Subject: Window manipulator for our hire fleet

Hello,

We rent handling equipment to window factories, where four people still carry each large window from the glazing line to the racks. We need a column-mounted pneumatic manipulator that grips a glazed window by vacuum, so that one operator can do it. We will take 150 a year.

It carries 200 kg. The largest window is 2,445 mm wide and 2,845 mm high, with a frame 70 mm deep. It must hold a window 2.5 m out from the column's centre, at every height and all round the column. The largest window's lower edge must go from the floor to 0.9 m up, upright or leaning, as the racks lean by up to 8 degrees. Clear height under the roof is 5.6 m. The machine may weigh 1.3 t without a window.

Each site gives you air at 7 bar through a G1/2 line and no electricity. Our riggers set four M16 anchors in the concrete on a 650 mm square. The halls are dusty, and the operators don't own the machine and treat it accordingly. Reckon with 100,000 lifts a year for 15 years.

If the air fails, the window stays where it is. The grip must hold twice the rated load, and still the full load if one suction point leaks. One wrong push on a control must never drop a window. If a window does break away, the arm may not jump more than 0.5 m. We will have the machine assessed to EN 14238.

Our limit is 30,000 euros per machine. You are a steel fabricator with a machine shop; we won't pay for moulds, patterns or dies, and two fitters must be able to put a machine together.

Regards,
Fleet purchasing

---

**A load that hangs in front of its own arm**

The window is held by its face, so its weight always lies ahead of whatever carries it. A rope hoist is out: the window would swing until it hung under the rope. The arm must be rigid and keep the tool upright at every height. I choose a parallelogram of two arms, 1,640 mm long with pivots 280 mm apart, and beyond it a level forearm of 1,050 mm on an upright elbow axis 385 mm past the arms. That gives 3,075 mm to the tool's upright axis with the arms level, and 1,640 × cos 35° + 1,435 = 2,778 mm at the top of the lift.

The roof and the window set the height. The tilt axis hangs 1,777 mm below the arm's tip, and the largest window reaches 2,165 mm below that. With the root pivot at 4,045 mm and the arm 35° up, the lower edge stands at 4,045 + 941 − 1,777 − 2,165 = 1,044 mm, or about 1,005 mm at full lean. The elbow plates then reach 5.04 m.

**Balancing 200 kg that comes and goes**

Weights alone could balance the arm, but the window would need 200 × 1,640 / 732 = 448 kg more at the tail, and they would throw the arm up whenever the window was set down. So 62 steel discs, about 210 kg, take only part of the dead weight, and an air cylinder does the rest. It pulls the tail down, so its 30 mm rod works in tension and can't buckle.

I pin the cylinder at both ends and let it swing, which saves a guided slide. The tail pin lies 350 mm behind the pivot and 30 mm below it. The load's lever over the cylinder's is then 1,640/351 = 4.67 when level, 4.68 at 28° down and 4.74 at 35° up, so one pressure balances the arm at nearly every height. The window asks 200 × 9.81 × 4.74 = 9.3 kN, and the empty arm about 9.8 kN by estimate. A 200 mm bore at 7 bar gives 21.5 kN; a 160 mm bore gives 13.6 kN and fails.

A window that breaks away leaves up to 1.96 kN pushing the arm upward, nearly 1 kJ over half a metre, while an end buffer takes 50 J. An overspeed valve in the rear cover therefore shuts the breather and lets the rod side's air through a steel pipe to the other side of the piston. A blocking valve traps the cylinder's air when the supply fails, and a rupture valve in its port guards against a burst hose. A spring-applied clamp on a hanging rod only steadies the parked arm. The same rod carries the two end buffers.

**Bending, from the elbow to the floor**

The payload at full reach makes 200 × 9.81 × 3.46 = 6.8 kNm about the column; with the machine's own parts I estimate 12.6 kNm. The head turns on a fixed 42CrMo4 post, 110 mm across with a 50 mm bore: 12.6 kNm / 125 cm³ = 101 MPa, where an 8 mm fillet runs out. Two taper roller bearings about 500 mm apart see some 25 kN each. The column is a 324 × 8 mm tube and bears 12.6 kNm / 612 cm³ = 20.6 MPa, and more at the edges of its 20 mm hose holes.

A half turn with a rated window swings that bending to the other side. A 194 × 8 mm tube would swing by 2 × 60 MPa and last 2 million × (41.5/120)³ = 83,000 lifts at its gussets, and a wall thick enough to cure that would add over 200 kg. The neck is turned in one piece with its flange, since a fillet of 10 mm throat round its foot would bear 50 MPa, in a lower category still. It bears 12.6 kNm / 459 cm³ = 27 MPa, and a cone leads that out to the flange.

The column leans by about 1.6 mrad, and the welded head adds an error of its own; both would make the forearm drift. Two screws at the foot of the strap on each upright set the elbow axis plumb at half load, and the released elbow brake keeps about 15 Nm of drag.

At the elbow 4.5 kNm bends a hollow spindle of 80 mm by 95 MPa. The forearm's root is, with the column's foot and neck, the place for fatigue. I butt weld the 100 × 100 × 6 mm tube right through onto a bevelled block, over a backing spigot. A rated pick-up cycles 43 MPa; at detail category 56 and a factor of 1.35 that is 2 million × (41.5/43)³ = 1.8 million lifts.

The arms are 200 × 100 × 5 mm hollow section laid flat, since a forearm swung sideways bends and twists them.

**Turning by hand**

The price limit decides here: slew, elbow and swivel have no drives. The operator pushes them, and three spring-applied disc brakes park them. The slew brake holds 2 × 0.4 × 2,500 N × 0.174 m = 348 Nm. A hose loop would wind up as the arm goes round, so air rises through the post into a rotary union, and the swivel has four air ways between O-rings. The elbow stops at 150° each way, and its hoses pass down the spindle's 40 mm bore.

Holding the window upright by hand would take 200 × 9.81 × 0.38 = 746 Nm, or 650 N at the foot of the handle. A cylinder of 160 mm bore does it instead, on a lever of 217 to 227 mm, over 0 to 10°. A check valve in each port holds the lean if a hose is lost.

**Holding glass**

Six 300 mm cups sit on three rails, in two circuits of three. Each circuit is a triangle over both rows. At −0.75 bar and a friction of 0.5, three cups hold 3 × 63,000 mm² × 0.075 × 0.5 = 7.1 kN against 1.96 kN. Wet glass sets their size. The whistle sounds only under −0.65 bar, where three 230 mm cups would press with 3 × 36,000 mm² × 0.065 = 7.0 kN and need a friction of 1.96/7.0 = 0.28, while wet glass can give 0.2. These press with 12.3 kN and need 0.16. Beam and rails are bare stainless section, so moving a clamp scrapes no paint off them. Release needs two buttons held together, and a load valve vents the cups only once the cylinder's pressure shows that the window stands on something.

**Making, fitting and mending**

With no patterns to be paid for, a cast head is out. Laser-cut and flame-cut S355 plate, sawn tube and turned bosses are welded, and the bearing seats finished afterwards, because welding pulls them. Pins, post and spindles are turned from 42CrMo4, and the neck from a flame-cut disc of 180 mm plate. Its bending pulls across the plate's thickness, so that plate is ordered to EN 10164, quality Z35. We build both cylinders from honed tube, turned aluminium covers and tie rods. Cabinets are folded sheet. Bearings, seals, valves, cups, brake actuators and the rod clamp are bought.

The fitters level the base, with the column's lower half welded on, on its studs, bolt on the upper half and the neck, and lower the head over the post. Cylinder, arms, elbow bracket, forearm and tool follow, and the discs go on near the end. Each main pivot is set from outside, through a sleeve in the fork's far plate and shims under the cap, so a pin can be drawn and its bearings set again. The lower slew bearing needs the head lifted off.

**Check against the order**

- 200 kg: met by calculation, at about 6.2 bar. If the line sags below that, the booster in the air unit has to make it up; to be tested.
- Largest window: met; the cups span 1,630 × 1,100 mm. It must be turned inward to pass the column.
- 2.5 m at every height: met, 2,778 mm at worst to the tool's upright axis. Only a window turned to face the column hangs nearer, at 2.4 m at the top of the lift. All round: met, as the slew joint has no stop and takes its air through the rotary union.
- Lower edge from floor to 0.9 m: the floor is met, as the edge stands at 4,045 − 1,777 − 2,165 = 103 mm with the arms level, and they go 28° down. At the top it is 1,005 mm when leaning, of which the larger end buffer may take 105 mm; to be checked. Lean of 8°: met, 10°.
- Roof at 5.6 m: met, 5.04 m.
- 1.3 t: the pieces add up to about 1.25 t, which leaves 50 kg; to be weighed.
- Air only, G1/2: met, with a G1/2 inlet coupling and no wire on the machine.
- Anchors: they fit. Each sees about 12.6/0.92 − 3.5 = 10.2 kN of tension as the arm goes round, so they must be approved for fatigue.
- Grip: 7.2 times the load, and 3.6 with one circuit lost, by calculation on dry glass. Wet or dusty glass holds less: at −0.65 bar and a friction of 0.2 it is 2.5 times, and 1.25 with one circuit lost; to be tested.
- Window stays if the air fails, and no single push drops it: to be tested.
- Jump under 0.5 m: 0.4 m by estimate, to be tested. In the last degrees of the lift more than 50 J may reach the 50 J buffer and drive the piston onto its rear cover, which it meets after about 8 of the buffer's 10 mm of squeeze. A larger one must replace it, sized for the energy that passes the overspeed valve and set to stop the arm short of that cover, at the cost of some spare lift.
- 1.5 million lifts: met by calculation at the forearm's weld, the column's gussets and the neck. A half turn with a rated window swings 20.6 MPa to the other side of the column, and category 56 then gives 2 million × (41.5/41.2)³ = 2.0 million lifts. The neck swings by 55 MPa, and by about 75 where its cone begins, against 125/1.35 = 93 MPa for turned steel without a weld at 2 million. The rest, with the welds of the column's flanges and the post, whose 42CrMo4 swings by 2 × 101 = 202 MPa, isn't shown yet. It must be worked out before release, for the post with its fillet's notch and its press fit, and then tested.
- EN 14238: to be tested.
- No moulds, patterns or dies: met. Two fitters: to be tested.
- 30,000 euros, 150 a year: not costed. Parts and shop hours must be added up for that number before release. Hand-pushed joints, plate weldments and our own cylinders serve it.
- Dust and rough use: the bearings have seals or covers, the piston rods wipers, the cups filters and the cabinets locks; to be tested.
- One operator: the force to start and stop a rated window by hand has to be worked out, then measured.

**What could still come down on the operator**

The model that follows still has the 50 J buffer for the top of the lift, which is the lower one on the hanging rod. It holds up the machine's release.

design.py (build123d, millimetres) builds the pieces and their assembly, and ends with product, the parts list, where each made piece names the folder of its shop programs. Part 1 of 6:

FILE: design.py
"""Column-mounted pneumatic manipulator with a parallelogram arm and a tilting vacuum tool for windows."""
import math
from collections import namedtuple

from build123d import *


X, Y, Z = Vector(1, 0, 0), Vector(0, 1, 0), Vector(0, 0, 1)
UP, DOWN = (Align.CENTER, Align.CENTER, Align.MIN), (Align.CENTER, Align.CENTER, Align.MAX)

BASE_TURN, LIFT, ELBOW, SWIVEL, TILT = -12, 14.5, 53, -77, 6
LIFT_LIMITS, ELBOW_LIMIT = (-28, 35), 150  # where the buffers begin; the lift lands 3 degrees lower, with the cups 33 over the floor at full tilt
PIVOT_Z, PIVOT_SPACING, ARM_L, ELBOW_X, FOREARM_L, TILT_Z = 4045, 280, 1640, 385, 1050, -1290
PAYLOAD_KG, AIR_BAR = 200, 7

# Threads (ISO metric and ISO 228 pipe threads), by major diameter
G18, G14, G38, G12 = 9.73, 13.16, 16.66, 20.96
PITCH = {4: 0.7, 5: 0.8, 6: 1, 8: 1.25, 10: 1.5, 12: 1.75, 19: 1, 20: 1.5, 22: 1, 50: 1.5, 70: 2, 80: 2, G18: 0.907, G14: 1.337, G38: 1.337, G12: 1.814}
TAP_DRILL = {4: 3.3, 5: 4.2, 6: 5, 8: 6.8, 10: 8.5, 12: 10.2, 20: 18.5, G18: 8.8, G14: 11.8, G38: 15.25, G12: 19}
CLEAR = {5: 5.5, 6: 6.6, 8: 9, 10: 11, 12: 13.5, 14: 15.5, 16: 17.5, 20: 20.5}
HEXAGON = {6: (10, 4, 5.2), 8: (13, 5.3, 6.8), 10: (16, 6.4, 8.4), 12: (18, 7.5, 10.8), 14: (21, 8.8, 12.8), 16: (24, 10, 14.8), 20: (30, 12.5, 18)}  # across flats, head, nut
THIN_NUT_H, NUT_TAIL, WASHER_T, SMALL_WASHER_T = 10, 27, 3, 1.6
PIN_PLAY, WELD_PLAY, BUSH_GRIP, POST_GRIP = 0.04, 0.2, 0.06, 0.1
BEARING_GRIP, SLEW_CUP_GRIP, BEARING_SLIDE = 0.02, 0.06, 0.02  # seats are m5 and N7, the slew cups' P7; the arms' pins, drawn out for service, g6

# Base and column
BASE_W, BASE_T, BASE_Z, STUD_AT, STUD_L = 750, 25, 30, 325, 160
GUSSETS, GUSSET_T, GUSSET_W, GUSSET_H = 8, 10, 178, 280
COLUMN_D, SPLICE_Z, COLUMN_TOP = 324, 1780, 2735  # wide, as each half turn reverses its bending
COLUMN_WALL, COLUMN_HOLE, BASE_HOLE = 8, 20, 160
FLANGE_D, FLANGE_T, FLANGE_PCD, FLANGE_BOLTS = 400, 25, 368, 12
FLANGE_FLOOR, SPIGOT_D, SPIGOT_H = 15, 290, 5
FLANGE_BEVEL = 7  # round the tube's socket, welded full under the fillet
NECK_FLANGE_T, NECK_D, NECK_FLOOR, NECK_TOP, NECK_PCD, NECK_SCREW_SEAT, NECK_SCREW_SINK = 28, 180, 25, 2897, 150, 23, 14.5
NECK_CONE = (334, 100)  # its diameter on the flange, and the height at which it meets the neck
AIR_UNIT_AT, AIR_BRACKET_T, AIR_BRACKET_ANGLES, AIR_UNIT_SCREWS = (280, 85, 2670), 6, (15, 45), 60
AIR_INLET_Y, AIR_BARREL_D, AIR_BLOCK = -70, 84, 48
ISOLATOR_ANGLE, ISOLATOR_Z, ISOLATOR_OUT, ISOLATOR_BODY, ISOLATOR_SCREWS, ISOLATOR_SCREWS_UP = 135, 1450, 182, (50, 60, 55), 36, 19  # behind the column

# Taper roller bearings (ISO 355) and their lock nuts (ISO 2982)
Bearing = namedtuple("Bearing", "name bore od width cone cup grams")
LOWER_SLEW_BEARING = Bearing("32022", 110, 170, 38, 38, 29, 3050)
UPPER_SLEW_BEARING = Bearing("30216", 80, 140, 28.25, 26, 22, 1600)
PIVOT_BEARING = Bearing("32008", 40, 68, 19, 19, 14.5, 270)
LOWER_ELBOW_BEARING = Bearing("32016", 80, 125, 29, 29, 22, 1270)
ELBOW_BEARING = Bearing("30214", 70, 125, 26.25, 24, 21, 1250)
LOWER_SWIVEL_BEARING = Bearing("32911", 55, 80, 17, 17, 14, 280)
SWIVEL_BEARING = Bearing("32010", 50, 80, 20, 20, 15.5, 370)
LockNut = namedtuple("LockNut", "number d od h keyway tab grams")
SLEW_NUT, ELBOW_NUT, SWIVEL_NUT = LockNut(16, 80, 105, 15, 10, 3.5, 400), LockNut(14, 70, 92, 12, 8, 3.5, 240), LockNut(10, 50, 70, 11, 6, 2.5, 140)
TAB_WASHER_T, SEALING_WASHER_T = 1.5, 0.3

# Slew joint; 12.6 kNm at full reach bends the post by 101 MPa under its lower bearing
POST_FOOT, POST_TOP, POST_SEAT_D, POST_COLLAR_D, POST_BORE, POST_PILOT_D = 2765, 3512, 120, 132, 50, 52
POST_FILLET, NECK_FILLET, ABUTMENT_D, ABUTMENT_H = 8, 3, 142, 16
LOWER_CONE_Z, UPPER_CUP_Z, FOOT_BORE, TABLE_BORE = 2928, 3462, 156, 128
PLUG_D, PLUG_PCD, PLUG_SINK, PLUG_HEAD, PLUG_NECK_D, PLUG_TOP = 72, 62, 16, 8, 28, 38  # the tab washer passes over the plug
COVER_D, COVER_PCD, COVER_H, COVER_T = 172, 158, 50, 6
UNION_SCREWS, UNION_EARS, UNION_SHOULDER, UNION_COLLAR, UNION_PORT_Z = 76, (16, 24), 30, (26, 20, 28), 40  # the cover may lie 6 high or low on the welded head
FOOT_TOOLING, TABLE_TOOLING = ((-125, 0), (80, 80), (80, -80)), ((0, -125), (0, 125))  # holes that hold the plates on the mill
FOOT_Z, FOOT_T, FOOT_W, TABLE_Z, TABLE_T, TABLE_BACK = 2925, 50, 220, 3455, 40, -130
HUB_TUBE_D, HUB_TUBE_WALL = 194, 8
UPRIGHT_W, UPRIGHT_T, UPRIGHT_R, ROOT_GAP = 200, 20, 85, 160
STRAP_W, STRAP_T, STRAP_DROP, ADJUST_DROP, ADJUST_X, ADJUST_OUT, ADJUST_LUG_T = 56, 20, 345, 325, 40, 14, 20
UPRIGHT_HOLES = ((-55, -150), (55, -150), (-30, -530), (35, -530))

# Disc brakes of slew, elbow and swivel: 350, 270 and 57 Nm at a friction of 0.4
DISC_T, SLEW_DISC_D, ELBOW_DISC_D, SWIVEL_DISC_D = 5.7, 380, 300, 190  # ground flat from plate 6
DISC_SHOULDER = 6  # the two small discs float on shoulder screws, and the large one flexes, so that both pads bite
PAD_D, PAD_T, LINING_T, PAD_INSET, PAD_GAP, FIXED_PAD_GAP = 30, 8, 4, 16, 0.5, 0.1
CALIPER_TOP, CALIPER_FOOT, CALIPER_THROAT, CALIPER_NOSE, CALIPER_SLOT, BRAKE_LUG_REACH = 24, -26, 19, -15, (-DISC_T / 2 - FIXED_PAD_GAP - PAD_T, 9), 64
Brake = namedtuple("Brake", "bore newtons grams body length port screw screws width back lug lug_top")  # ISO 21287 compact cylinders
ARM_BRAKE = Brake(80, 2500, 1300, 95.5, 68, 59, 8, 72, 96, 65, 15, 70)
SWIVEL_BRAKE = Brake(50, 900, 480, 65.5, 55, 46.8, 6, 46.5, 66, 50, 10, 56)

# Parallelogram
ARM_W, ARM_H, ARM_WALL, ARM_SETBACK, BOSS_D, BOSS_BORE, BOSS_SHORT = 200, 100, 5, 23, 100, 62, 2
MAIN_PIN_D, SPACER_D, SPACER_L, SHIM_T, PIVOT_SEAL_W, TIP_GAP = 40, 50, 10, 2, 7, 122
PIN_D, BUSH_D, BUSH_L, SLEEVE_D, CAP_D, CAP_T = 30, 34, 20, 45, (32, 40, 48), 4
EYE_SPACER, STOP_SLEEVE = (38, 3.6), (25, 2.3)  # tubes: diameter, wall
LINK_X, LINK_W, LINK_T, LINK_PIN_END = 535, 85, 10, 20
TAIL_PIN, TAIL_R, TAIL_T, TAIL_GAP, TAIL_TOP = (-350, -30), 50, 15, 59, 30  # the pin lies where one pressure balances the arm at every height
BEAM_T, BEAM_GAP, YOKE_W, YOKE_T = 6, 50, 50, 15
FRONT_YOKE_X, FRONT_YOKE_Z, FRONT_BOLTS, REAR_YOKE_X, REAR_BOLTS = 195, 62, 224, -188, 180
WEIGHT_D, WEIGHT_T, STACK_CENTRE, STACK_RADIUS, STACK_ANGLE = 150, 25, (-732, -26), 112, 9
NEAR_DISCS, MIDDLE_DISCS, FAR_DISCS, STACK_ROD_OUT = 8, 4, (7, 7, 0, 0), 27
ARM_CLIPS, ARM_CLIP_Y, CLIP_D, CLIP_REACH = (330, 620, 900, 1180, 1440), 72, 28, 24
UPRIGHT_CLIP = (54, -425)

# Air cylinders
AirCylinder = namedtuple("AirCylinder", "bore barrel plate rim tie tie_at port reach seal_root seal_w cushion")
LIFT_CYLINDER = AirCylinder(200, 520, 12, 24, 12, 80, G38, 633, 180, 15, 0)
TILT_CYLINDER = AirCylinder(160, 110, 8, 18, 10, 65, G18, 202.5, 151.2, 5.9, 1.5)
BARREL_WALL, BARREL_LEAD_IN, COVER_SPIGOT, TIE_THREAD, STOP_TUBE_L, BUMPER_W = 5, 1.5, 14, 25, 56, 10
DOWEL_D, DOWEL_HOLE, DOWEL_SINK, DOWELS, WIPER_W = 6, 6.2, 10, 140, 5
PISTON_T, PISTON_WEB, PISTON_HUB_D, PISTON_HUB_H = 40, 12, 70, 1.5
ROD_D, ROD_THREAD, ROD_TAIL, ROD_FLATS, ROD_FLATS_L, EYE_SCREW = 30, 30, 38, 27, 14, 16
ROD_SEAL_D, ROD_SEAL_W, COVER_RING_AT, PISTON_RING_AT, BAND_AT, BAND_W = 40, 7, 7, 13, 24, 10
LUG_H, LUG_T, LUG_R, EAR_T, EAR_GAP, EYE_L = 55, 40, 35, 15, 21.5, 62  # lugs and eyes are plate as rolled, and float between their ears
CYLINDER_X, PIPE_OUT, PIPE_BACK, PIPE_DROP, RUPTURE_VALVE_L, HOSE_END_L = -218, 24, 135, 75, 28, 45
BYPASS_D, BYPASS_WALL, BYPASS_R, BYPASS_OUT, BYPASS_GRIP, PIPE_COUPLING_L = 15, 1.5, 35, 205, 14, 30
OVERSPEED_L, OVERSPEED_NOSE, OVERSPEED_RING_AT, BREATHER_WAY_D, PORT_WAY_INSET = 48, 42, -36, 14, 16

# Lock rod and its clamp
LOCK_X, LOCK_Y, CLAMP_AT, CLAMP_H, LOCK_ROD_D, LOCK_ROD_END = 225, -130, (165, 3448), 64, 20, 620
TRUNNION_PLAY = 0.8  # on each side of the painted upright
ROD_END_L, ROD_END_W, ROD_END_THREAD, STOP_NUTS = 77, 25, 30, 595
STOP_D, STOP_T, STOP_WASHER_T = 50, 32, 6  # each buffer takes 50 J in 10 of squeeze

# Elbow and forearm
ELBOW_PLATE_T, ELBOW_R, BOX_TOP, BOX_BOTTOM, BOX_END, ROOF_START, FLOOR_START = 10, 52, -122, -332, 478, 152, 240
HUB_D, HUB_TOP, HUB_BOTTOM, HUB_PCD, HUB_COVER_T = 155, -116, -358, 141, 3
ELBOW_UPPER_CUP, ELBOW_LOWER_CUP, HUB_BORE = -164, -326, 115
SPINDLE_HEAD_D, SPINDLE_HEAD_H, SPINDLE_SHANK_D, SPINDLE_BORE = 96, 8, 82, 40  # 4.5 kNm bends the spindle by 95 MPa
FOREARM_W, FOREARM_WALL, FOREARM_Z, FOREARM_NOSE, FOREARM_CAP_T, FOREARM_VENT_X = 100, 6, -487, 48, 6, 965
ROOT_BLOCK_W, ROOT_BLOCK_X = 110, (-70, 60)
WELD_NECK, WELD_BEVEL, WELD_GAP, BACKING_L, BACKING_PLAY = 4, 5, 2, 10, 0.6  # the butt weld at the root bears 69 MPa, and a rated pick-up adds and takes 43 of them
FOREARM_CLIPS = (230, 440, 650, 860)
DOG_X, DOG, BUFFER_D, BUFFER_L, BUFFER_Z, ELBOW_STOP_W, ELBOW_STOP_T, STOP_TONGUE = 240, (80, 48, 40), 40, 40, -359, 50, 15, (-275, 88)

# Swivel
STUB_D, STUB_WALL, STUB_SINK, SWIVEL_Z, TOOL_FLANGE_D, TOOL_FLANGE_T, TOOL_PCD = 88.9, 6, 6, -200, 146, 16, 127
HOUSING_D, HOUSING_L, HOUSING_FLANGE_T, HOUSING_PCD, HOUSING_SPIGOT_D = 106, 106, 14, 93, 90
AIR_WAY_D, AIR_WAY_Z, SWIVEL_RING_Z, AIR_WAY_RADII = 4.5, (-35, -47, -59, -71), (-29, -41, -53, -65, -77), (15, 0, 15, 15)  # pilot, supply, brake signal, cylinder tap
SEAL_LAND_D, SEAL_GROOVE_D, SEAL_GROOVE_W, AIR_GROOVE_D, CAGE_ROOM_D, CAGE_ROOM = 52, 57.3, 3.8, 48, 73, 4
HOUSING_PORTS, COLLAR_PORTS, COLLAR_PORT_Z, COLLAR_D = (152, 180, 208, 236), (222, 258, 294, 90), -127, 70
SPINDLE_TOP, SWIVEL_LOWER_CUP, SHANK_D, SHANK_L, SHANK_BOLTS, SHANK_HOLE, MAST_SOCKET_L = 14.5, -87, 60, 100, (30, 75), 12.5, 115

# Tool
UPPER_MAST_W, UPPER_MAST_WALL, MAST_TOP, MAST_OVER = 80, 5, -340, 38
LOWER_MAST_W, LOWER_MAST_D, LOWER_MAST_WALL, LOWER_MAST_TOP, LOWER_MAST_END = 100, 80, 5, -58, -930
TILT_ANCHOR, TILT_PIN, LEVER_T = (-225, -1005), (-215, -93), 10
BEAM_Z, BEAM_Y, CROSS_BEAM_W, CROSS_BEAM_WALL, CROSS_BEAM_L, STAND_OFF = -825, 110, 70, 3, 1380, (100, 60, 6)
RAILS, CUP_SIDES, RAIL_W, RAIL_WALL, RAIL_L = (-585, 62, 635), (-1, -1, 1), 35, 3, 900
CLAMP_W, CLAMP_T, CLAMP_BOLTS, RAIL_BOLTS = 96, 10, (70, 78.5), (60, 160)
CUP_ROWS, CUP_D, CUP_H, CUP_HUB_H, GLASS_Y = (-395, -1195), 300, 28, 60, 366
HOLDER_W, HOLDER_BACK, HOLDER_SCREWS, HOLDER_CAP_T, STEM_X, STEM_THREAD, STEM_PORT = 50, 35, 52, 8, 55, 25, 11
HANDLE_W, HANDLE_H, HANDLE_D, HANDLE_WALL, HANDLE_R, HANDLE_Y, HANDLE_TOP = 655, 850, 28, 2, 70, -320, -303
SOCKET_W, SOCKET_WALL, SOCKET_L, STRUT_Y, HANDLE_TIES = 35, 3, 50, 55, (175, 70, -70, -175)
CONSOLE_X, CONSOLE_Y, CONSOLE_Z, CONSOLE_TABS, BANK_SCREWS, BANK_PORT = 255, -270, -732, (-510, -960), 560, 92
BUTTON_ROWS, SELECTORS, YELLOW_BUTTONS, LOWERING_BUTTON, GRIP_BUTTON = (292, 200, 50, -30, -95, -178, -238, -285), (0, 1, 9, 15), (4, 12), 7, 11
ROUND_PLATE_D, ROUND_PLATE_T, ROUND_PLATE_Z = 240, 8, -850
GALLERY_D, MANIFOLD, MANIFOLD_Z, MANIFOLD_PORTS, MANIFOLD_SCREWS = 10, (100, 45, 30), (-640, -895), 54, ((-37, 16), (37, -16))
MAST_CLIP_Z, MAST_CLIP_D = (-165, -225), 30

# Cabinets and boxes: width, height, depth; places on them are from the middle of the back
SHEET_T, BEND_R, CORNER_GAP, LID_LIP, LID_OUT = 1.5, 1.5, 0.2, 15, 2
HEAD_CABINET, HEAD_CABINET_AT, HEAD_CABINET_BOLTS, CABINET_BRACKET_T = (350, 440, 175), (15, 130, 3143), (110, (-110, 160)), 15
BRAKE_BOX, BRAKE_BOX_OUT, BRAKE_BOX_BOLTS, LOCK_VALVE_SCREWS = (165, 242, 92), 77, 190, 50
TOOL_CABINET, TOOL_CABINET_AT, TOOL_CABINET_BOLTS = (375, 870, 152), (48, 92, -755), ((-22, 88), (-330, 330))
RED_BOX, RED_BOX_AT, GREY_BOX, GREY_BOX_Z, CONSOLE = (274, 238, 145), (-80, -791), (184, 288, 103), -521, (64, 655, 50)
LID_SCREWS = {RED_BOX: ((Y, -70), (-Y, -70)), GREY_BOX: ((-X, 0), (X, 0))}
HINGE_OUT, HINGE_BACK, LOCK_INSET = 9, 13.5, 40
LOCK_D, LOCK_FLATS, LOCK_L, CAM_SQUARE, CAM_T, KEEPER_W, KEEPER_T, KEEPER_L = 19, 16, 20, 8, 3, 20, 3, 36
HINGE_ROWS, LOCK_ROWS, DOOR_SWING = (160, 65, 335), ((0,), (0,), (-220, 220)), 90
CONDUIT_AT, SILENCERS, SLEW_HOSE_AT, CABINET_VENT_AT = (-105, 70), ((0, 76), (-60, 76)), (-132, 25), (-85, 100)
RECEIVER_AT, RECEIVER_L, TANK_D, TANK_AXIS, BALANCER_AT, BALANCER_SCREWS = (-20, 10), 200, 80, 70, (5, -178), 60
DISTRIBUTOR_SCREWS, DISTRIBUTOR_PORT = 44, 22
RESERVES, RESERVE_V, RESERVE_L, TANK_SCREWS, ISLAND_AT, ISLAND_SCREWS = (45, 135), 40, 380, 120, (-78, -220), 100
ISLAND_PORTS, LOGIC_SCREWS, REGULATOR_AT, REGULATOR_SCREWS = (-56, -28, 0, 28, 52), 200, (55, -10), 100
CUP_VALVE_AT, CUP_VALVE_SCREWS = (90, -275), 100
GUARD_AT, GUARD_SCREWS, LOAD_VALVE_AT, LOAD_VALVE_SCREWS, ALARM_RESERVE_AT = (-132, -105), 44, (10, -400), 50, (-40, 385)
SWIVEL_HOSES_AT, TILT_HOSE_AT, TAP_HOSE_AT = (-158, 200), (-158, -68), (-20, 200)
TEE_AT, TEE_SCREWS, EJECTOR_AT, EJECTOR_SCREWS, SENSOR_AT, SENSOR_SCREWS = (283, 117), 27, (60, 86), 53, (-365, 74), ((156, 27), (128, -13))
FITTING_H, ELBOW_H, ELBOW_REACH, NIPPLE_H, HOSE_GRIP, PORT_PROUD = 22, 16, 26, 12, 14, 1
FILTER_D, FILTER_L, FILTER_REACH, MULTI_D, MULTI_H, MULTI_WAY_D = 26, 60, 100, 22, 30, 2
WHISTLE_X = 55

# The window that the tool holds
WINDOW_W, WINDOW_H, WINDOW_X, WINDOW_TOP, WINDOW_DEPTH, GLASS_SETBACK, GLASS_T = 2445, 2845, 62, 680, 70, 21, 24
WINDOW_BORDER, MULLION, TRANSOM, SIDE_LIGHT_W, TOP_LIGHT_H, SASH_W, BEAD_W = 45, 85, 70, 760, 695, 60, 32


# ---------------------------------------------------------------- Places

def at(x, y, z, way=Z):
    """A place whose z axis points along way."""
    return Plane((x, y, z), x_dir=Z.cross(way) if way.X else X, z_dir=way).location


def polar(radius, angle):
    return radius * math.cos(math.radians(angle)), radius * math.sin(math.radians(angle))


def radial(radius, angle, z):
    return at(*polar(radius, angle), z, Vector(*polar(1, angle)))


def circle_of(count, pcd, z, way=Z, start=0):
    return [at(*polar(pcd / 2, start + 360 * k / count), z, way) for k in range(count)]


def grid(dx, dy, z=0, way=Z):
    """Two places, or four, centred on the origin."""
    return [at(x, y, z, way) for x in sorted({-dx / 2, dx / 2}) for y in sorted({-dy / 2, dy / 2})]


def sides(gap, thickness, far=0):
    """Two upright plates whose inner faces lie gap to each side, the far one further by far."""
    return [at(0, -gap, 0, -Y), at(0, gap + far + thickness, 0, -Y)]


def ends(half, far=0):
    """Both ends of a pin along y, facing outward."""
    return [at(0, -half, 0, -Y), at(0, half + far, 0, Y)]


def within(frames, places):
    frames, places = ([v] if isinstance(v, Location) else v for v in (frames, places))
    return [frame * place for frame in frames for place in places]


def aimed(start, end):
    """start, swung about its y axis until z points at end."""
    to = (start.inverse() * end).position
    return start * Rot(0, math.degrees(math.atan2(to.X, to.Z)), 0), math.hypot(to.X, to.Z)


def wall(size, way, along, out):
    """A place on the outside of a box's side wall."""
    return at(way.X * size[0] / 2, along, out, way) if way.X else at(along, way.Y * size[1] / 2, out, way)


def behind(spot, dx=0, dy=0):
    """Places on the outside of a box's back."""
    return within(Pos(*spot), grid(dx, dy, 0, -Z))


def lid_size(size):
    return size[0] + 2 * LID_OUT, size[1] + 2 * LID_OUT, LID_LIP


def lid_place(size):
    return at(0, 0, size[2] + LID_OUT, -Z)


FLIP, INSIDE = Rot(180, 0, 0), at(0, 0, -SHEET_T, -Z)
BASE, HEAD = Rot(0, 0, BASE_TURN), Location()
ROOT = Pos(0, 0, PIVOT_Z)
DROP = Pos(0, 0, -PIVOT_SPACING)
UPPER, LOWER = ROOT * Rot(0, -LIFT, 0), ROOT * DROP * Rot(0, -LIFT, 0)
LINK, TIP = Pos((UPPER * Pos(LINK_X, 0, 0)).position), Pos((UPPER * Pos(ARM_L, 0, 0)).position)
HUB = TIP * Pos(ELBOW_X, 0, 0)
FORE = HUB * Pos(0, 0, FOREARM_Z) * Rot(0, 0, ELBOW)
WRIST = FORE * Pos(FOREARM_L, 0, SWIVEL_Z)
TOOL = FORE * Pos(FOREARM_L, 0, 0) * Rot(0, 0, SWIVEL)
SPINDLE = TOOL * Pos(0, 0, SWIVEL_Z)
GRIPPER = TOOL * Pos(0, 0, TILT_Z) * Rot(-TILT, 0, 0)
SIDEWAYS = Rot(0, 0, -90)  # the tool's pins lie along its x axis
PIVOTS = [(UPPER, ROOT_GAP), (UPPER * Pos(ARM_L, 0, 0), TIP_GAP), (LOWER, ROOT_GAP), (LOWER * Pos(ARM_L, 0, 0), TIP_GAP)]
TABLE_TOP, HEAD_HALF, PAD_BACK = TABLE_Z + TABLE_T, ROOT_GAP + UPRIGHT_T, DISC_T / 2 + PAD_GAP + PAD_T
CLEVIS_HALF, LEVER_HALF, LINK_SLEEVE, TILT_SLEEVE = EAR_GAP + EAR_T, LOWER_MAST_W / 2 + LEVER_T, TIP_GAP - 0.5, LOWER_MAST_W / 2 - 0.5

LIFT_ANCHOR, TAIL = Pos(CYLINDER_X, 0, FOOT_Z + FOOT_T + LUG_H), UPPER * Pos(TAIL_PIN[0], 0, TAIL_PIN[1])
ANCHOR, KNUCKLE, LEVER_END = TOOL * Pos(0, *TILT_ANCHOR) * SIDEWAYS, GRIPPER * SIDEWAYS, GRIPPER * Pos(0, *TILT_PIN) * SIDEWAYS
(LIFTER, LIFTER_L), (TILTER, TILTER_L) = aimed(LIFT_ANCHOR, TAIL), aimed(ANCHOR, LEVER_END)
LIFT_EYE, TILT_EYE = LIFTER * Pos(0, 0, LIFTER_L), TILTER * Pos(0, 0, TILTER_L)
CLAMP, CLAMP_TO_ARM = aimed(Pos(CLAMP_AT[0], LOCK_Y, CLAMP_AT[1]), LOWER * Pos(LOCK_X, LOCK_Y, 0))
LOCK_EYE = CLAMP * Pos(0, 0, CLAMP_TO_ARM)
UPPER_STOP, LOWER_STOP = (round(aimed(CLAMP, ROOT * DROP * Rot(0, -limit, 0) * Pos(LOCK_X, 0, 0))[1] + side * CLAMP_H / 2, 1) for side, limit in zip((-1, 1), LIFT_LIMITS))


def cylinder_ends(frame, c):
    """The outer faces of the rear and the front cover, each facing into the barrel."""
    return [frame * Pos(0, 0, LUG_H + c.plate), frame * Pos(0, 0, LUG_H + c.plate + 2 * c.rim + c.barrel) * Rot(0, 180, 0)]


def pin_range(c):
    """From pin to pin, with the piston on the front and on the rear cover."""
    barrel = LUG_H + c.plate + c.rim + c.reach
    return barrel + c.barrel - COVER_SPIGOT - c.cushion, barrel + COVER_SPIGOT + PISTON_T + c.cushion


def cylinder_port(c, side=-1):
    return at(0, side * (c.bore / 2 + BARREL_WALL), c.rim / 2, side * Y)


EYE_LOCK = Pos(0, EYE_SCREW - EYE_L, LUG_T)
LIFT_ENDS, TILT_ENDS = cylinder_ends(LIFTER, LIFT_CYLINDER), cylinder_ends(TILTER, TILT_CYLINDER)
LIFT_PISTON, TILT_PISTON = LIFT_EYE * at(0, 0, -LIFT_CYLINDER.reach, -Z), TILT_EYE * at(0, 0, -TILT_CYLINDER.reach, -Z)
STACKS = [(STACK_CENTRE[0] + x, STACK_CENTRE[1] + z) for x, z in (polar(STACK_RADIUS, STACK_ANGLE + 90 * k) for k in range(4))]
STACK_NEAR = -BEAM_GAP - BEAM_T - NEAR_DISCS * WEIGHT_T
STACK_FAR = [BEAM_GAP + BEAM_T + count * WEIGHT_T for count in FAR_DISCS]
BRAKES = [Rot(0, 0, -90) * Pos(SLEW_DISC_D / 2 - PAD_INSET, 0, NECK_TOP + DISC_T / 2),
          FORE * Pos(PAD_INSET - ELBOW_DISC_D / 2, (FOREARM_W - ARM_BRAKE.width) / 2 - ARM_BRAKE.lug, HUB_BOTTOM - DISC_SHOULDER + DISC_T / 2 - FOREARM_Z) * Rot(0, 180, 0),
          SPINDLE * Pos(PAD_INSET - SWIVEL_DISC_D / 2, (UPPER_MAST_W - SWIVEL_BRAKE.width) / 2, -HOUSING_L - DISC_SHOULDER + DISC_T / 2) * Rot(0, 180, 0)]
BRAKE_SIZES = (ARM_BRAKE, ARM_BRAKE, SWIVEL_BRAKE)
ELBOW_BUFFERS = [HUB * Rot(0, 0, side * ELBOW_LIMIT) * at(DOG_X, side * (DOG[2] / 2 + BUFFER_L), BUFFER_Z, -side * Y) * Rot(0, 0, 90 - 90 * side) for side in (-1, 1)]
POST_SHOULDER, ROOT_BLOCK_Z = LOWER_CONE_Z - SEALING_WASHER_T - ABUTMENT_H, [FOREARM_Z + (FOREARM_W + side * ROOT_BLOCK_W) / 2 for side in (-1, 1)]
WELD_ROOT = ROOT_BLOCK_X[1] + WELD_NECK + WELD_BEVEL

RAIL_Y = BEAM_Y + CROSS_BEAM_W + CLAMP_T + RAIL_W / 2
CLAMPS = [GRIPPER * at(x, BEAM_Y, BEAM_Z, Y) for x in (*RAILS, -RAILS[1])]
HOLDER_SLOT, HOLDER_FACE = RAIL_W + 0.3, 0.5 - RAIL_W / 2  # the cap bears on the rail before it meets the holder
HOLDERS = [GRIPPER * at(x, RAIL_Y + HOLDER_FACE, z, Y) * Rot(0, 0, 90 - 90 * side) for z in CUP_ROWS for x, side in zip(RAILS, CUP_SIDES)]
STEMS = [GRIPPER * at(x + side * STEM_X, RAIL_Y + HOLDER_FACE, z, Y) for z in CUP_ROWS for x, side in zip(RAILS, CUP_SIDES)]
STEM_TO_GLASS = GLASS_Y - RAIL_Y - HOLDER_FACE
MANIFOLDS = [GRIPPER * at(0, 0, z, Y) for z in MANIFOLD_Z]
CONSOLES = [GRIPPER * at(side * CONSOLE_X, CONSOLE_Y, CONSOLE_Z, Y) * Rot(0, 0, 180) for side in (-1, 1)]
AIR_UNIT = BASE * Pos(*AIR_UNIT_AT)
AIR_BRACKET_HOLES = [*[Pos(*polar(FLANGE_PCD / 2, angle)) for angle in AIR_BRACKET_ANGLES], *within(Pos(*AIR_UNIT_AT[:2]), grid(0, AIR_UNIT_SCREWS))]
ISOLATOR = BASE * radial(ISOLATOR_OUT, ISOLATOR_ANGLE, ISOLATOR_Z)
HEAD_BOX = at(*HEAD_CABINET_AT, Y) * Rot(0, 0, 180)
SIDE_BOX_ON_CABINET = wall(HEAD_CABINET, -X, 0, BRAKE_BOX_OUT) * Rot(0, 0, 90)
SIDE_BOX = HEAD_BOX * SIDE_BOX_ON_CABINET
TOOL_BOX = TOOL * at(*TOOL_CABINET_AT, X)
RED = GRIPPER * at(RED_BOX_AT[0], -LOWER_MAST_D - ROUND_PLATE_T, RED_BOX_AT[1], -Y)
GREY = GRIPPER * at(0, -LOWER_MAST_D, GREY_BOX_Z, -Y)
CABINETS = [(HEAD_BOX, HEAD_CABINET), (SIDE_BOX, BRAKE_BOX), (TOOL_BOX, TOOL_CABINET)]
HINGES = [frame * at(-size[0] / 2 - HINGE_OUT, v, size[2] - HINGE_BACK, Y) for (frame, size), row in zip(CABINETS, HINGE_ROWS) for v in (-row, row)]
LOCKS = [frame * Pos(size[0] / 2 - LOCK_INSET, v, size[2] + LID_OUT) for (frame, size), rows in zip(CABINETS, LOCK_ROWS) for v in rows]
TEE, EJECTOR, SENSOR = (wall(TOOL_CABINET, -X, *spot) * Rot(0, 0, 180) for spot in (TEE_AT, EJECTOR_AT, SENSOR_AT))
WALL_SCREWS = [*within(TEE, grid(TEE_SCREWS, 0)), *within(EJECTOR, grid(EJECTOR_SCREWS, 0)), *[SENSOR * Pos(x, -y) for x, y in SENSOR_SCREWS]]
HEAD_BACK_SCREWS = [*behind(RECEIVER_AT, dy=TANK_SCREWS), *behind(BALANCER_AT, dx=BALANCER_SCREWS), *behind(SLEW_HOSE_AT, dy=DISTRIBUTOR_SCREWS), *behind(GUARD_AT, dy=GUARD_SCREWS)]
TOOL_BACK_SCREWS = [*behind(ISLAND_AT, dy=ISLAND_SCREWS), *behind(CUP_VALVE_AT, dx=CUP_VALVE_SCREWS), *[p for u in RESERVES for p in behind((u, RESERVE_V), dy=TANK_SCREWS)],
                    *behind(LOAD_VALVE_AT, dx=LOAD_VALVE_SCREWS), *behind(ALARM_RESERVE_AT, dx=TANK_SCREWS)]
HEAD_MOUNTS = [Pos(HEAD_CABINET_AT[0] + side * HEAD_CABINET_BOLTS[0] / 2, v, SHEET_T) for v in HEAD_CABINET_BOLTS[1] for side in (-1, 1)]
TOOL_MOUNTS = [Pos(u, v, SHEET_T) for v in TOOL_CABINET_BOLTS[1] for u in TOOL_CABINET_BOLTS[0]]

# Grommets by their holes: 12 for hoses up to 8, 20 for the larger ones, 35 for bundles and for the lift hose, whose crimped end passes through
HEAD_GROMMETS = {20: [wall(HEAD_CABINET, Y, RECEIVER_AT[0], TANK_AXIS)], 35: [wall(HEAD_CABINET, Y, *CONDUIT_AT), wall(HEAD_CABINET, X, BALANCER_AT[1], TANK_AXIS)]}
SIDE_GROMMET = wall(BRAKE_BOX, Y, 0, 50)
TOOL_GROMMETS = {12: [*behind(TILT_HOSE_AT), wall(TOOL_CABINET, -Y, ISLAND_AT[0] + ISLAND_PORTS[3], TANK_AXIS), *behind(TAP_HOSE_AT)],
                 20: [wall(TOOL_CABINET, -Y, u, TANK_AXIS) for u in (*[ISLAND_AT[0] + u for u in ISLAND_PORTS[:3]], *RESERVES)],
                 35: behind(SWIVEL_HOSES_AT)}
SIDE_HOSE_HOLE = Pos(DISTRIBUTOR_PORT + SHEET_T - BRAKE_BOX_OUT, SLEW_HOSE_AT[1])
RED_PORT = wall(RED_BOX, X, REGULATOR_AT[1], 100)

# Hose clips: z away from the face, the hoses along y, the screw toward +x
CLIPS = [ROOT * at(UPRIGHT_CLIP[0], HEAD_HALF, UPRIGHT_CLIP[1] + CLIP_REACH, Y) * Rot(0, 0, 90),
         *[UPPER * at(x, ARM_CLIP_Y, -ARM_H / 2, -Z) * Rot(0, 0, 90) for x in ARM_CLIPS],
         *[FORE * at(x, 0, 0, -Z) * Rot(0, 0, -90) for x in FOREARM_CLIPS]]
MAST_CLIPS = [at(LOWER_MAST_W / 2, -25, z, X) * Rot(0, 0, 180) for z in MAST_CLIP_Z]
VACUUM_CLIPS = [at(CLIP_REACH / 2, 0, z, Y) for z in MAST_CLIP_Z]

# Fittings: z out of the port; an elbow's hose leaves toward +x
PROUD = Pos(0, 0, PORT_PROUD)
HOUSING_PORT = [radial(HOUSING_D / 2, angle, z) for angle, z in zip(HOUSING_PORTS, AIR_WAY_Z)]
COLLAR_PORT = [radial(COLLAR_D / 2, angle, COLLAR_PORT_Z) for angle in COLLAR_PORTS]
SWIVEL_IN, SWIVEL_OUT = within(within(WRIST, HOUSING_PORT), PROUD), within(within(SPINDLE, COLLAR_PORT), PROUD)
UNION = Pos(0, 0, TABLE_TOP + COVER_H) * Rot(0, 0, 20)
AIR_KNOB, AIR_OUTLET, AIR_INLET, AIR_GAUGE = at(AIR_BLOCK, 10, -8, X), at(-AIR_BLOCK, -AIR_UNIT_AT[1], 0, -X), at(0, AIR_INLET_Y, -AIR_BLOCK, -Z), at(AIR_BLOCK, -15, 58, X)
MAIN_FITTINGS = [AIR_UNIT * AIR_OUTLET, at(0, 0, POST_TOP - PLUG_SINK, -Z), UNION * at(22, 0, UNION_PORT_Z, X)]
BRAKE_PORTS = [place * at(0, b.body / 2, CALIPER_TOP + b.port, Y) for place, b in zip(BRAKES, BRAKE_SIZES)]
BRAKE_ELBOWS = [port * Rot(0, 0, angle) for port, angle in zip(BRAKE_PORTS[1:], (-150, -100))]
PILOT_FITTINGS = [SWIVEL_IN[0], SWIVEL_IN[2], SWIVEL_OUT[0], SWIVEL_OUT[2], BRAKE_PORTS[0], CLAMP * at(25, 0, 0, X), HEAD_BOX * at(*SLEW_HOSE_AT, SHEET_T, -Z), SWIVEL_IN[3], SWIVEL_OUT[3]]
ISOLATOR_PORTS = [wall(ISOLATOR_BODY, way, along, ISOLATOR_BODY[2] / 2) for way, along in ((Y, 0), (-Y, 0), (X, -15))]  # in, out, exhaust
ISOLATOR_ELBOWS = [ISOLATOR * port * PROUD * Rot(0, 0, angle) for port, angle in zip(ISOLATOR_PORTS, (90, -90))]
TILT_VALVES = within(TILT_ENDS, cylinder_port(TILT_CYLINDER) * PROUD * Rot(0, 0, -90))
RUPTURE_VALVE = LIFT_ENDS[1] * cylinder_port(LIFT_CYLINDER) * PROUD
LIFT_PIPE = RUPTURE_VALVE * Pos(0, 0, RUPTURE_VALVE_L) * PROUD
OVERSPEED, PIPE_COUPLING = within(LIFT_ENDS, cylinder_port(LIFT_CYLINDER, 1) * PROUD)
MANIFOLD_ENDS = [at(side * MANIFOLD[0] / 2, 0, MANIFOLD[2] / 2, side * X) for side in (-1, 1)]
VACUUM_FITTINGS = within(MANIFOLDS, MANIFOLD_ENDS)
CUP_FILTERS = [stem * at(0, 0, -NUT_TAIL, -Z) * Rot(0, 0, angle) for stem, angle in zip(STEMS, (0, 45, 180, -20, -135, 180))]
VACUUM_ELBOWS = [place * Rot(0, 0, angle) for place, angle in zip(within(MANIFOLDS, grid(MANIFOLD_PORTS, 0, MANIFOLD[2])), (120, -90, 190, -10))]
ELEVEN_WAYS, THREE_WAYS = [*circle_of(8, 10.5, 0), *circle_of(3, 4, 0)], [Pos(0, y) for y in (-4, 0, 4)]
COUPLINGS = within([*within(CONSOLES, wall(CONSOLE, Y, 0, CONSOLE[2] / 2)), GREY * wall(GREY_BOX, Y, 62, 50), CONSOLES[1] * wall(CONSOLE, X, BANK_PORT, CONSOLE[2] / 2)], Pos(0, 0, -5))
BUTTONS = [console * at(0, v, 0, -Z) for console in CONSOLES for v in BUTTON_ROWS]

WINDOW = GRIPPER * at(WINDOW_X, GLASS_Y, WINDOW_TOP - WINDOW_H / 2, -Y)
MIDDLE_LIGHT_W = WINDOW_W - 2 * (WINDOW_BORDER + SIDE_LIGHT_W + MULLION)
LOW_LIGHT_H = WINDOW_H - 2 * WINDOW_BORDER - TOP_LIGHT_H - TRANSOM
SIDE_LIGHT_X = (WINDOW_W - SIDE_LIGHT_W) / 2 - WINDOW_BORDER
TOP_LIGHT_Y, LOW_LIGHT_Y = (WINDOW_H - TOP_LIGHT_H) / 2 - WINDOW_BORDER, WINDOW_BORDER - (WINDOW_H - LOW_LIGHT_H) / 2


# ---------------------------------------------------------------- Sketches and features

def outline(*corners, plane=Plane.XY):
    """A polygon of corners (x, y), or (x, y, radius)."""
    with BuildSketch(plane) as sketch:
        Polygon(*[c[:2] for c in corners], align=None)
        for x, y, radius in (c for c in corners if len(c) > 2):
            fillet(sketch.vertices().sort_by_distance((x, y, 0))[0], radius)
    return sketch.sketch


def lobes(*circles):
    """The outline of a belt laid anticlockwise round circles (x, y, radius); a negative radius is a hollow, 0 a corner."""
    runs = []
    for (x0, y0, r0), (x1, y1, r1) in zip(circles, circles[1:] + circles[:1]):
        heading = math.atan2(y1 - y0, x1 - x0) - math.asin((r1 - r0) / math.hypot(x1 - x0, y1 - y0))
        right = Vector(math.sin(heading), -math.cos(heading))
        runs.append((Vector(x0, y0) + right * r0, Vector(x1, y1) + right * r1))
    with BuildSketch() as sketch:
        with BuildLine():
            for (start, end), (onward, _) in zip(runs, runs[1:] + runs[:1]):
                Line(start, end)
                if (onward - end).length > 1e-6:
                    TangentArc(end, onward, tangent=end - start)
        make_face()
    return sketch.sketch


def rectangle(width, height, radius=0, plane=Plane.XY):
    with BuildSketch(plane) as sketch:
        RectangleRounded(width, height, radius) if radius else Rectangle(width, height)
    return sketch.sketch


def hexagon(flats, z=0, corners=6):
    with BuildSketch(Plane.XY.offset(z)) as sketch:
        RegularPolygon(flats / 2, corners, major_radius=False)
    return sketch.sketch


def double_d(d, across):
    with BuildSketch() as sketch:
        Circle(d / 2)
        Rectangle(across, d + 2, mode=Mode.INTERSECT)
    return sketch.sketch


def hollow_section(width, height, thickness, plane=Plane.XY):
    """Cold-formed hollow section, EN 10219."""
    with BuildSketch(plane) as sketch:
        RectangleRounded(width, height, 2 * thickness)
        RectangleRounded(width - 2 * thickness, height - 2 * thickness, thickness, mode=Mode.SUBTRACT)
    return sketch.sketch


def turned(*corners, fillets=()):
    """Half the section of a round piece: corners (diameter, z), or (diameter, z, chamfer); fillets (diameter, z, radius)."""
    with BuildSketch(Plane.XZ) as sketch:
        Polygon(*[(c[0] / 2, c[1]) for c in corners], align=None)
        for d, z, size in (c for c in corners if len(c) > 2):
            chamfer(sketch.vertices().sort_by_distance((d / 2, z, 0))[0], size)
        for d, z, radius in fillets:
            fillet(sketch.vertices().sort_by_distance((d / 2, z, 0))[0], radius)
    return sketch.sketch


def groove(d, root, middle, width, flare=0):
    """The corners of a groove, going up."""
    return (d, middle - width / 2 - flare), (root, middle - width / 2), (root, middle + width / 2), (d, middle + width / 2 + flare)


def nut_thread(n, washer, end):
    """The corners from a bearing's seat over a relief up to the end of its lock nut's thread."""
    return (n.d + BEARING_GRIP, washer - 3), (n.d - 3, washer - 3), (n.d - 3, washer + 1), (n.d, washer + 1), (n.d, end, PITCH[n.d])


def block(x, y, z, mode=Mode.ADD):
    """A box from (low, high) along each axis."""
    with Locations((x[0], y[0], z[0])):
        Box(x[1] - x[0], y[1] - y[0], z[1] - z[0], align=Align.MIN, mode=mode)


def boss(d, height, *places):
    with Locations(*places):
        Cylinder(d / 2, height, align=UP)


def holes(d, *spots):
    """Right through, along z."""
    with Locations(*spots):
        Hole(d / 2)


def bore(d, depth, *places):
    """Flat-bottomed, or through a wall, from places whose z points out of the face."""
    with Locations(*places):
        Cylinder(d / 2, depth, align=DOWN, mode=Mode.SUBTRACT)


def drill(d, depth, *places):
    """Blind, ending in a point of 118 degrees."""
    bore(d, depth, *places)
    with Locations(*within(places, Pos(0, 0, -depth))):
        Cone(0, d / 2, 0.3 * d, align=DOWN, mode=Mode.SUBTRACT)


def tap(d, depth, *places, drilled=0):
    bore(d, depth, *places)
    drill(TAP_DRILL[d], drilled or depth + 3 * PITCH[d], *places)


def shaft_flats(across, z, count):
    """On a shaft, the first facing +x."""
    with PolarLocations(0, count):
        block((across / 2, across), (-across, across), z, Mode.SUBTRACT)


def keyway(n, washer):
    """For the tab washer of a lock nut, from just under the washer up to the shaft's end."""
    floor = n.d / 2 - n.tab - 0.5
    block((floor, n.d), (-n.keyway / 2, n.keyway / 2), (washer - 1, washer + 2 * n.h), Mode.SUBTRACT)
    bore(n.keyway, 5, at(floor + 5, 0, washer - 1, X))


def nipples(hose, *places):
    """Push-in ports that a bought unit comes with."""
    boss(hose + 6, NIPPLE_H, *places)
    bore(hose, NIPPLE_H, *within(places, Pos(0, 0, NIPPLE_H)))


def multi_ports(ways, *places):
    """Sockets for multi-connectors, with a passage for each tube."""
    bore(MULTI_D, 10, *places)
    bore(MULTI_WAY_D, 14, *within(places, ways))


def tray(width, height, depth):
    """A sheet with four sides folded up; the long sides close the corners."""
    outer = BEND_R + SHEET_T
    Box(width - 2 * outer, height - 2 * outer, SHEET_T, align=UP)
    for angle, half, length, short in ((0, width / 2, height, 0), (90, height / 2, width, SHEET_T + CORNER_GAP)):
        with BuildSketch(Plane.XZ) as bend:
            with Locations((half - outer, outer)):
                Circle(outer)
                Circle(BEND_R, mode=Mode.SUBTRACT)
                Rectangle(outer, outer, align=(Align.MIN, Align.MAX), mode=Mode.INTERSECT)
        fold = extrude(bend.sketch, length / 2 - outer, both=True, mode=Mode.PRIVATE)
        with Locations(Rot(0, 0, angle), Rot(0, 0, angle + 180)):
            add(fold)
            block((half - SHEET_T, half), (short - length / 2, length / 2 - short), (outer, depth))


# ---------------------------------------------------------------- Base and column

def make_tube(d, thickness, length):
    with BuildPart() as tube:
        Cylinder(d / 2, length, align=UP)
        Hole(d / 2 - thickness)
    return tube.part


def make_base_plate():
    with BuildPart() as plate:
        extrude(rectangle(BASE_W, BASE_W, 15), BASE_T)
        holes(CLEAR[16], *grid(2 * STUD_AT, 2 * STUD_AT))
        holes(BASE_HOLE, (0, 0))  # drains the column
    return plate.part


def make_gusset():
    with BuildPart() as gusset:
        extrude(outline((12, 0), (GUSSET_W, 0), (GUSSET_W, 10), (24, GUSSET_H, 8), (0, GUSSET_H), (0, 12)), GUSSET_T)
    return gusset.part


def make_column_tube():
    foot, hoses = BASE_Z + BASE_T, ISOLATOR_BODY[1] / 2 + PORT_PROUD + ELBOW_H
    with BuildPart() as tube:
        add(make_tube(COLUMN_D, COLUMN_WALL, SPLICE_Z - FLANGE_FLOOR - foot))
        bore(COLUMN_HOLE, 2 * COLUMN_WALL, *[radial(COLUMN_D / 2, ISOLATOR_ANGLE, ISOLATOR_Z - foot + side * hoses) for side in (-1, 1)])  # to and from the isolator
    return tube.part


def make_saddle(tube_d, screw, spacing, reach, start, depth):
    """Welded edgewise on a round tube, with two tapped holes in its outer edge."""
    half = spacing / 2
    with BuildPart() as saddle:
        block((-half - 15, half + 15), (start, reach), (0, CABINET_BRACKET_T))
        holes(tube_d, (0, 0))
        tap(screw, depth, *[at(x, reach, CABINET_BRACKET_T / 2, Y) for x in (-half, half)])
    return saddle.part


def make_isolator_bracket():
    return make_saddle(COLUMN_D, 6, ISOLATOR_SCREWS, ISOLATOR_OUT, 158, 12)


def make_extension_tube():
    with BuildPart() as tube:
        add(make_tube(COLUMN_D, COLUMN_WALL, COLUMN_TOP - SPLICE_Z - 2 * FLANGE_FLOOR))
        bore(COLUMN_HOLE, 2 * COLUMN_WALL, at(COLUMN_D / 2, 0, AIR_UNIT_AT[2] - SPLICE_Z - FLANGE_FLOOR, X))  # the air goes in here
    return tube.part


def make_socket_flange():
    seat = COLUMN_D + WELD_PLAY
    with BuildPart() as flange:
        revolve(turned((SPIGOT_D, 0, 1), (FLANGE_D, 0, 1), (FLANGE_D, FLANGE_T, 1), (seat, FLANGE_T, FLANGE_BEVEL), (seat, FLANGE_FLOOR), (SPIGOT_D, FLANGE_FLOOR)))
        holes(CLEAR[14], *circle_of(FLANGE_BOLTS, FLANGE_PCD, 0))
    return flange.part

def make_spigot_flange():
    seat, spigot = COLUMN_D + WELD_PLAY, SPIGOT_D - 0.2
    with BuildPart() as flange:
        revolve(turned((SPIGOT_D - 20, -SPIGOT_H), (spigot, -SPIGOT_H, 1), (spigot, 0), (FLANGE_D, 0, 1), (FLANGE_D, FLANGE_T, 1), (seat, FLANGE_T, FLANGE_BEVEL), (seat, FLANGE_FLOOR), (SPIGOT_D - 20, FLANGE_FLOOR)))
        holes(CLEAR[14], *circle_of(FLANGE_BOLTS, FLANGE_PCD, 0))
    return flange.part


def make_neck():
    """In one piece with its flange, as a weld round its foot would tire; z = 0 is the column's top."""
    spigot, top = SPIGOT_D - 0.2, NECK_TOP - COLUMN_TOP
    with BuildPart() as neck:
        revolve(turned((90, -SPIGOT_H, 2), (spigot, -SPIGOT_H, 1), (spigot, 0), (FLANGE_D, 0, 1), (FLANGE_D, NECK_FLANGE_T, 1), (NECK_CONE[0], NECK_FLANGE_T), (NECK_D, NECK_CONE[1]),
                       (NECK_D, top, 1), (POST_SEAT_D, top, NECK_FILLET + 0.5), (POST_SEAT_D, NECK_FLOOR), (90, NECK_FLOOR),
                       fillets=[(NECK_D, NECK_CONE[1], 20), (NECK_CONE[0], NECK_FLANGE_T, 6)]))
        holes(CLEAR[14], *circle_of(FLANGE_BOLTS, FLANGE_PCD, 0))
        bore(NECK_SCREW_SEAT, NECK_SCREW_SINK, *circle_of(FLANGE_BOLTS, FLANGE_PCD, NECK_FLANGE_T))
        tap(8, 14, *within(Pos(0, 0, NECK_FLANGE_T), AIR_BRACKET_HOLES[:2]), *circle_of(6, NECK_PCD, top))
    return neck.part


def post_section():
    seat, low, high = POST_SEAT_D + POST_GRIP, LOWER_SLEW_BEARING.bore + BEARING_GRIP, UPPER_SLEW_BEARING.bore + BEARING_GRIP
    cone, pilot = LOWER_CONE_Z + LOWER_SLEW_BEARING.cone, POST_TOP - PLUG_SINK - 2
    return turned((POST_BORE, POST_FOOT), (seat, POST_FOOT, 2), (seat, NECK_TOP), (POST_COLLAR_D, NECK_TOP), (POST_COLLAR_D, POST_SHOULDER), (low, POST_SHOULDER), (low, cone),
                  (LOWER_SLEW_BEARING.bore - 2, cone + 4), (UPPER_SLEW_BEARING.bore + 2, UPPER_CUP_Z - 16), (high, UPPER_CUP_Z - 10),
                  *nut_thread(SLEW_NUT, UPPER_CUP_Z + UPPER_SLEW_BEARING.width, POST_TOP), (POST_PILOT_D, POST_TOP), (POST_PILOT_D, pilot), (POST_BORE, pilot),
                  fillets=[(seat, NECK_TOP, NECK_FILLET), (low, POST_SHOULDER, POST_FILLET)])


def make_post():
    """Of quenched and tempered bar; its origin lies on the floor under it."""
    with BuildPart() as post:
        revolve(post_section())
        tap(5, 11, *circle_of(4, PLUG_PCD, POST_TOP, start=45))
        keyway(SLEW_NUT, UPPER_CUP_Z + UPPER_SLEW_BEARING.width)
    return post.part


def make_abutment_ring():
    """Bridges the post's fillet under the lower cone, and gives a puller its grip."""
    inside = LOWER_SLEW_BEARING.bore + 0.2
    with BuildPart() as ring:
        revolve(turned((inside, 0, POST_FILLET), (ABUTMENT_D, 0, 0.5), (ABUTMENT_D, ABUTMENT_H, 0.5), (inside, ABUTMENT_H, 0.5)))
    return ring.part


def make_union_plug():
    """Its neck rises through the cover, where a spanner reaches the union's hexagon."""
    way, spigot = TAP_DRILL[G38], POST_PILOT_D - PIN_PLAY
    with BuildPart() as plug:
        revolve(turned((way, -PLUG_SINK), (spigot, -PLUG_SINK, 1), (spigot, 0), (PLUG_D, 0), (PLUG_D, PLUG_HEAD, 1), (PLUG_NECK_D, PLUG_HEAD), (PLUG_NECK_D, PLUG_TOP, 1), (way, PLUG_TOP)))
        bore(G38, 13, Pos(0, 0, PLUG_TOP), at(0, 0, -PLUG_SINK, -Z))
        holes(CLEAR[5], *circle_of(4, PLUG_PCD, 0, start=45))
    return plug.part


def make_slew_cover():
    with BuildPart() as cover:
        revolve(turned((114, -4), (UPPER_SLEW_BEARING.od - 0.2, -4, 1), (UPPER_SLEW_BEARING.od - 0.2, 0), (COVER_D, 0), (COVER_D, COVER_T, 1), (126, COVER_T), (126, COVER_H, 3),
                       (PLUG_NECK_D + 2, COVER_H), (PLUG_NECK_D + 2, COVER_H - 10), (114, COVER_H - 10)))
        holes(CLEAR[6], *circle_of(4, COVER_PCD, 0, start=45))
        bore(5, 10, *grid(0, UNION_SCREWS, COVER_H))
    return cover.part


def make_slew_disc():
    with BuildPart() as disc:
        Cylinder(SLEW_DISC_D / 2, DISC_T, align=UP)
        holes(POST_COLLAR_D + 0.5, (0, 0))
        holes(CLEAR[8], *circle_of(6, NECK_PCD, 0))
    return disc.part


def make_air_bracket():
    x, y, _ = AIR_UNIT_AT
    with BuildPart() as bracket:
        extrude(outline((150, 12), (x + 40, 12, 10), (x + 40, y + 65, 10), (108, y + 65, 6), (90, 120)), AIR_BRACKET_T)
        holes(NECK_CONE[0] + 8, (0, 0))  # clears the neck's cone
        holes(CLEAR[8], *AIR_BRACKET_HOLES)
    return bracket.part


# ---------------------------------------------------------------- Head

def make_foot_plate():
    half, tongue = FOOT_W / 2, CYLINDER_X - 50
    with BuildPart() as plate:
        extrude(outline((half, -half, 45), (half, half, 45), (-90, half, 60), (-160, 45, 40), (tongue, 45, 12), (tongue, -45, 12), (-160, -45, 40), (-90, -half, 60)), FOOT_T)
        holes(FOOT_BORE, (0, 0))
        holes(CLEAR[6], *FOOT_TOOLING)
        bore(LOWER_SLEW_BEARING.od - SLEW_CUP_GRIP, LOWER_CONE_Z + LOWER_SLEW_BEARING.width - FOOT_Z, FLIP)
        with Locations(FLIP):
            Cone(LOWER_SLEW_BEARING.od / 2 - 1, LOWER_SLEW_BEARING.od / 2 + 1, 2, align=DOWN, mode=Mode.SUBTRACT)
    return plate.part


def make_hub_tube():
    return make_tube(HUB_TUBE_D, HUB_TUBE_WALL, TABLE_Z - FOOT_Z - FOOT_T)


def make_table():
    with BuildPart() as table:
        block((TABLE_BACK, UPRIGHT_W / 2), (-HEAD_HALF, HEAD_HALF), (0, TABLE_T))
        holes(TABLE_BORE, (0, 0))
        holes(CLEAR[6], *TABLE_TOOLING)
        bore(UPPER_SLEW_BEARING.od - SLEW_CUP_GRIP, TABLE_TOP - UPPER_CUP_Z, Pos(0, 0, TABLE_T))
        with Locations((0, 0, TABLE_T)):
            Cone(UPPER_SLEW_BEARING.od / 2 - 1, UPPER_SLEW_BEARING.od / 2 + 1, 2, align=DOWN, mode=Mode.SUBTRACT)
        tap(6, 13, *within(Rot(UNION.orientation), circle_of(4, COVER_PCD, TABLE_T, start=45)))
    return table.part


def make_upright(near):
    half, foot, clamp = UPRIGHT_W / 2, TABLE_TOP - PIVOT_Z, (CLAMP_AT[0], CLAMP_AT[1] - PIVOT_Z)
    front = [(half + 1, foot, 0), (half + 1, foot - TABLE_T, 0), (*clamp, 32), (half + 30, foot + 55, -30)] if near else [(half, foot, 0)]
    seat = MAIN_PIN_D if near else SPACER_D
    with BuildPart() as upright:
        extrude(lobes((-half, foot, 0), *front, (0, 0, UPRIGHT_R)), UPRIGHT_T)
        holes(seat, (0, 0))
        holes(*((BUSH_D, clamp) if near else (5, UPRIGHT_CLIP)))
        if near:
            holes(CLEAR[8], *UPRIGHT_HOLES)
        with BuildSketch():  # the lower pin moves along this slot when the elbow is set plumb
            with Locations((0, -PIVOT_SPACING)):
                SlotOverall(seat + 6, seat + 0.6)
        extrude(amount=UPRIGHT_T, mode=Mode.SUBTRACT)
    return upright.part


def make_levelling_strap():
    half = STRAP_W / 2
    with BuildPart() as strap:
        extrude(outline((-half, -STRAP_DROP, 3), (half, -STRAP_DROP, 3), (half, 32, 12), (-half, 32, 12)), STRAP_T)
        holes(PIN_D, (0, 0), (0, -PIVOT_SPACING))
    return strap.part


def make_adjusting_lug():
    with BuildPart() as lug:
        extrude(outline((-16, -ADJUST_OUT), (16, -ADJUST_OUT), (16, 13, 6), (-16, 13, 6)), ADJUST_LUG_T)
        holes(12, (0, 0))
    return lug.part


def make_cabinet_bracket():
    return make_saddle(HUB_TUBE_D, 8, HEAD_CABINET_BOLTS[0], HEAD_CABINET_AT[1], 72, 18)


# ---------------------------------------------------------------- Brakes: the origin lies in the disc between the pads, x points away from the joint

def caliper_screws(b):
    return [(b.back - 11, z) for z in (CALIPER_FOOT + 11, CALIPER_TOP - 11)]


def make_caliper(b):
    half = b.width / 2
    with BuildPart() as caliper:
        block((-half, b.back), (-half, half), (CALIPER_FOOT, CALIPER_TOP))
        block((-half, CALIPER_THROAT), (-half, half), CALIPER_SLOT, Mode.SUBTRACT)
        block((-half, CALIPER_NOSE), (-half, half), (CALIPER_FOOT, 0), Mode.SUBTRACT)
        bore(PAD_D + 0.2, CALIPER_TOP, Pos(0, 0, CALIPER_TOP))  # guides the plunger, and takes the pad's drag
        holes(10, (0, 0))  # tapped for the fixed pad
        screws = grid(b.screws, b.screws, CALIPER_TOP)
        bore(b.screw, CALIPER_TOP, *screws[:2])
        tap(b.screw, 14, *screws[2:])
        tap(8, 22, *[at(x, half, z, Y) for x, z in caliper_screws(b)])
    return caliper.part


def make_brake_lug(b):
    neck = CALIPER_TOP + 4
    with BuildPart() as lug:
        extrude(outline((-BRAKE_LUG_REACH, neck), (26, neck, 12), (26, CALIPER_FOOT, 4), (b.back, CALIPER_FOOT, 4), (b.back, b.lug_top, 20), (-BRAKE_LUG_REACH, b.lug_top)), b.lug)
        holes(CLEAR[10], *caliper_screws(b))  # wide, so that the fixed pad can be set close to the disc
    return lug.part


# ---------------------------------------------------------------- Air cylinders

def make_cylinder_lug():
    with BuildPart() as lug:
        extrude(lobes((-40, -LUG_H, 0), (40, -LUG_H, 0), (0, 0, LUG_R)), LUG_T)
        holes(BUSH_D, (0, 0))
    return lug.part


def make_clevis_ear():
    with BuildPart() as ear:
        extrude(lobes((65, LUG_H, 0), (-65, LUG_H, 0), (0, 0, LUG_R)), EAR_T)
        holes(PIN_D, (0, 0))
    return ear.part
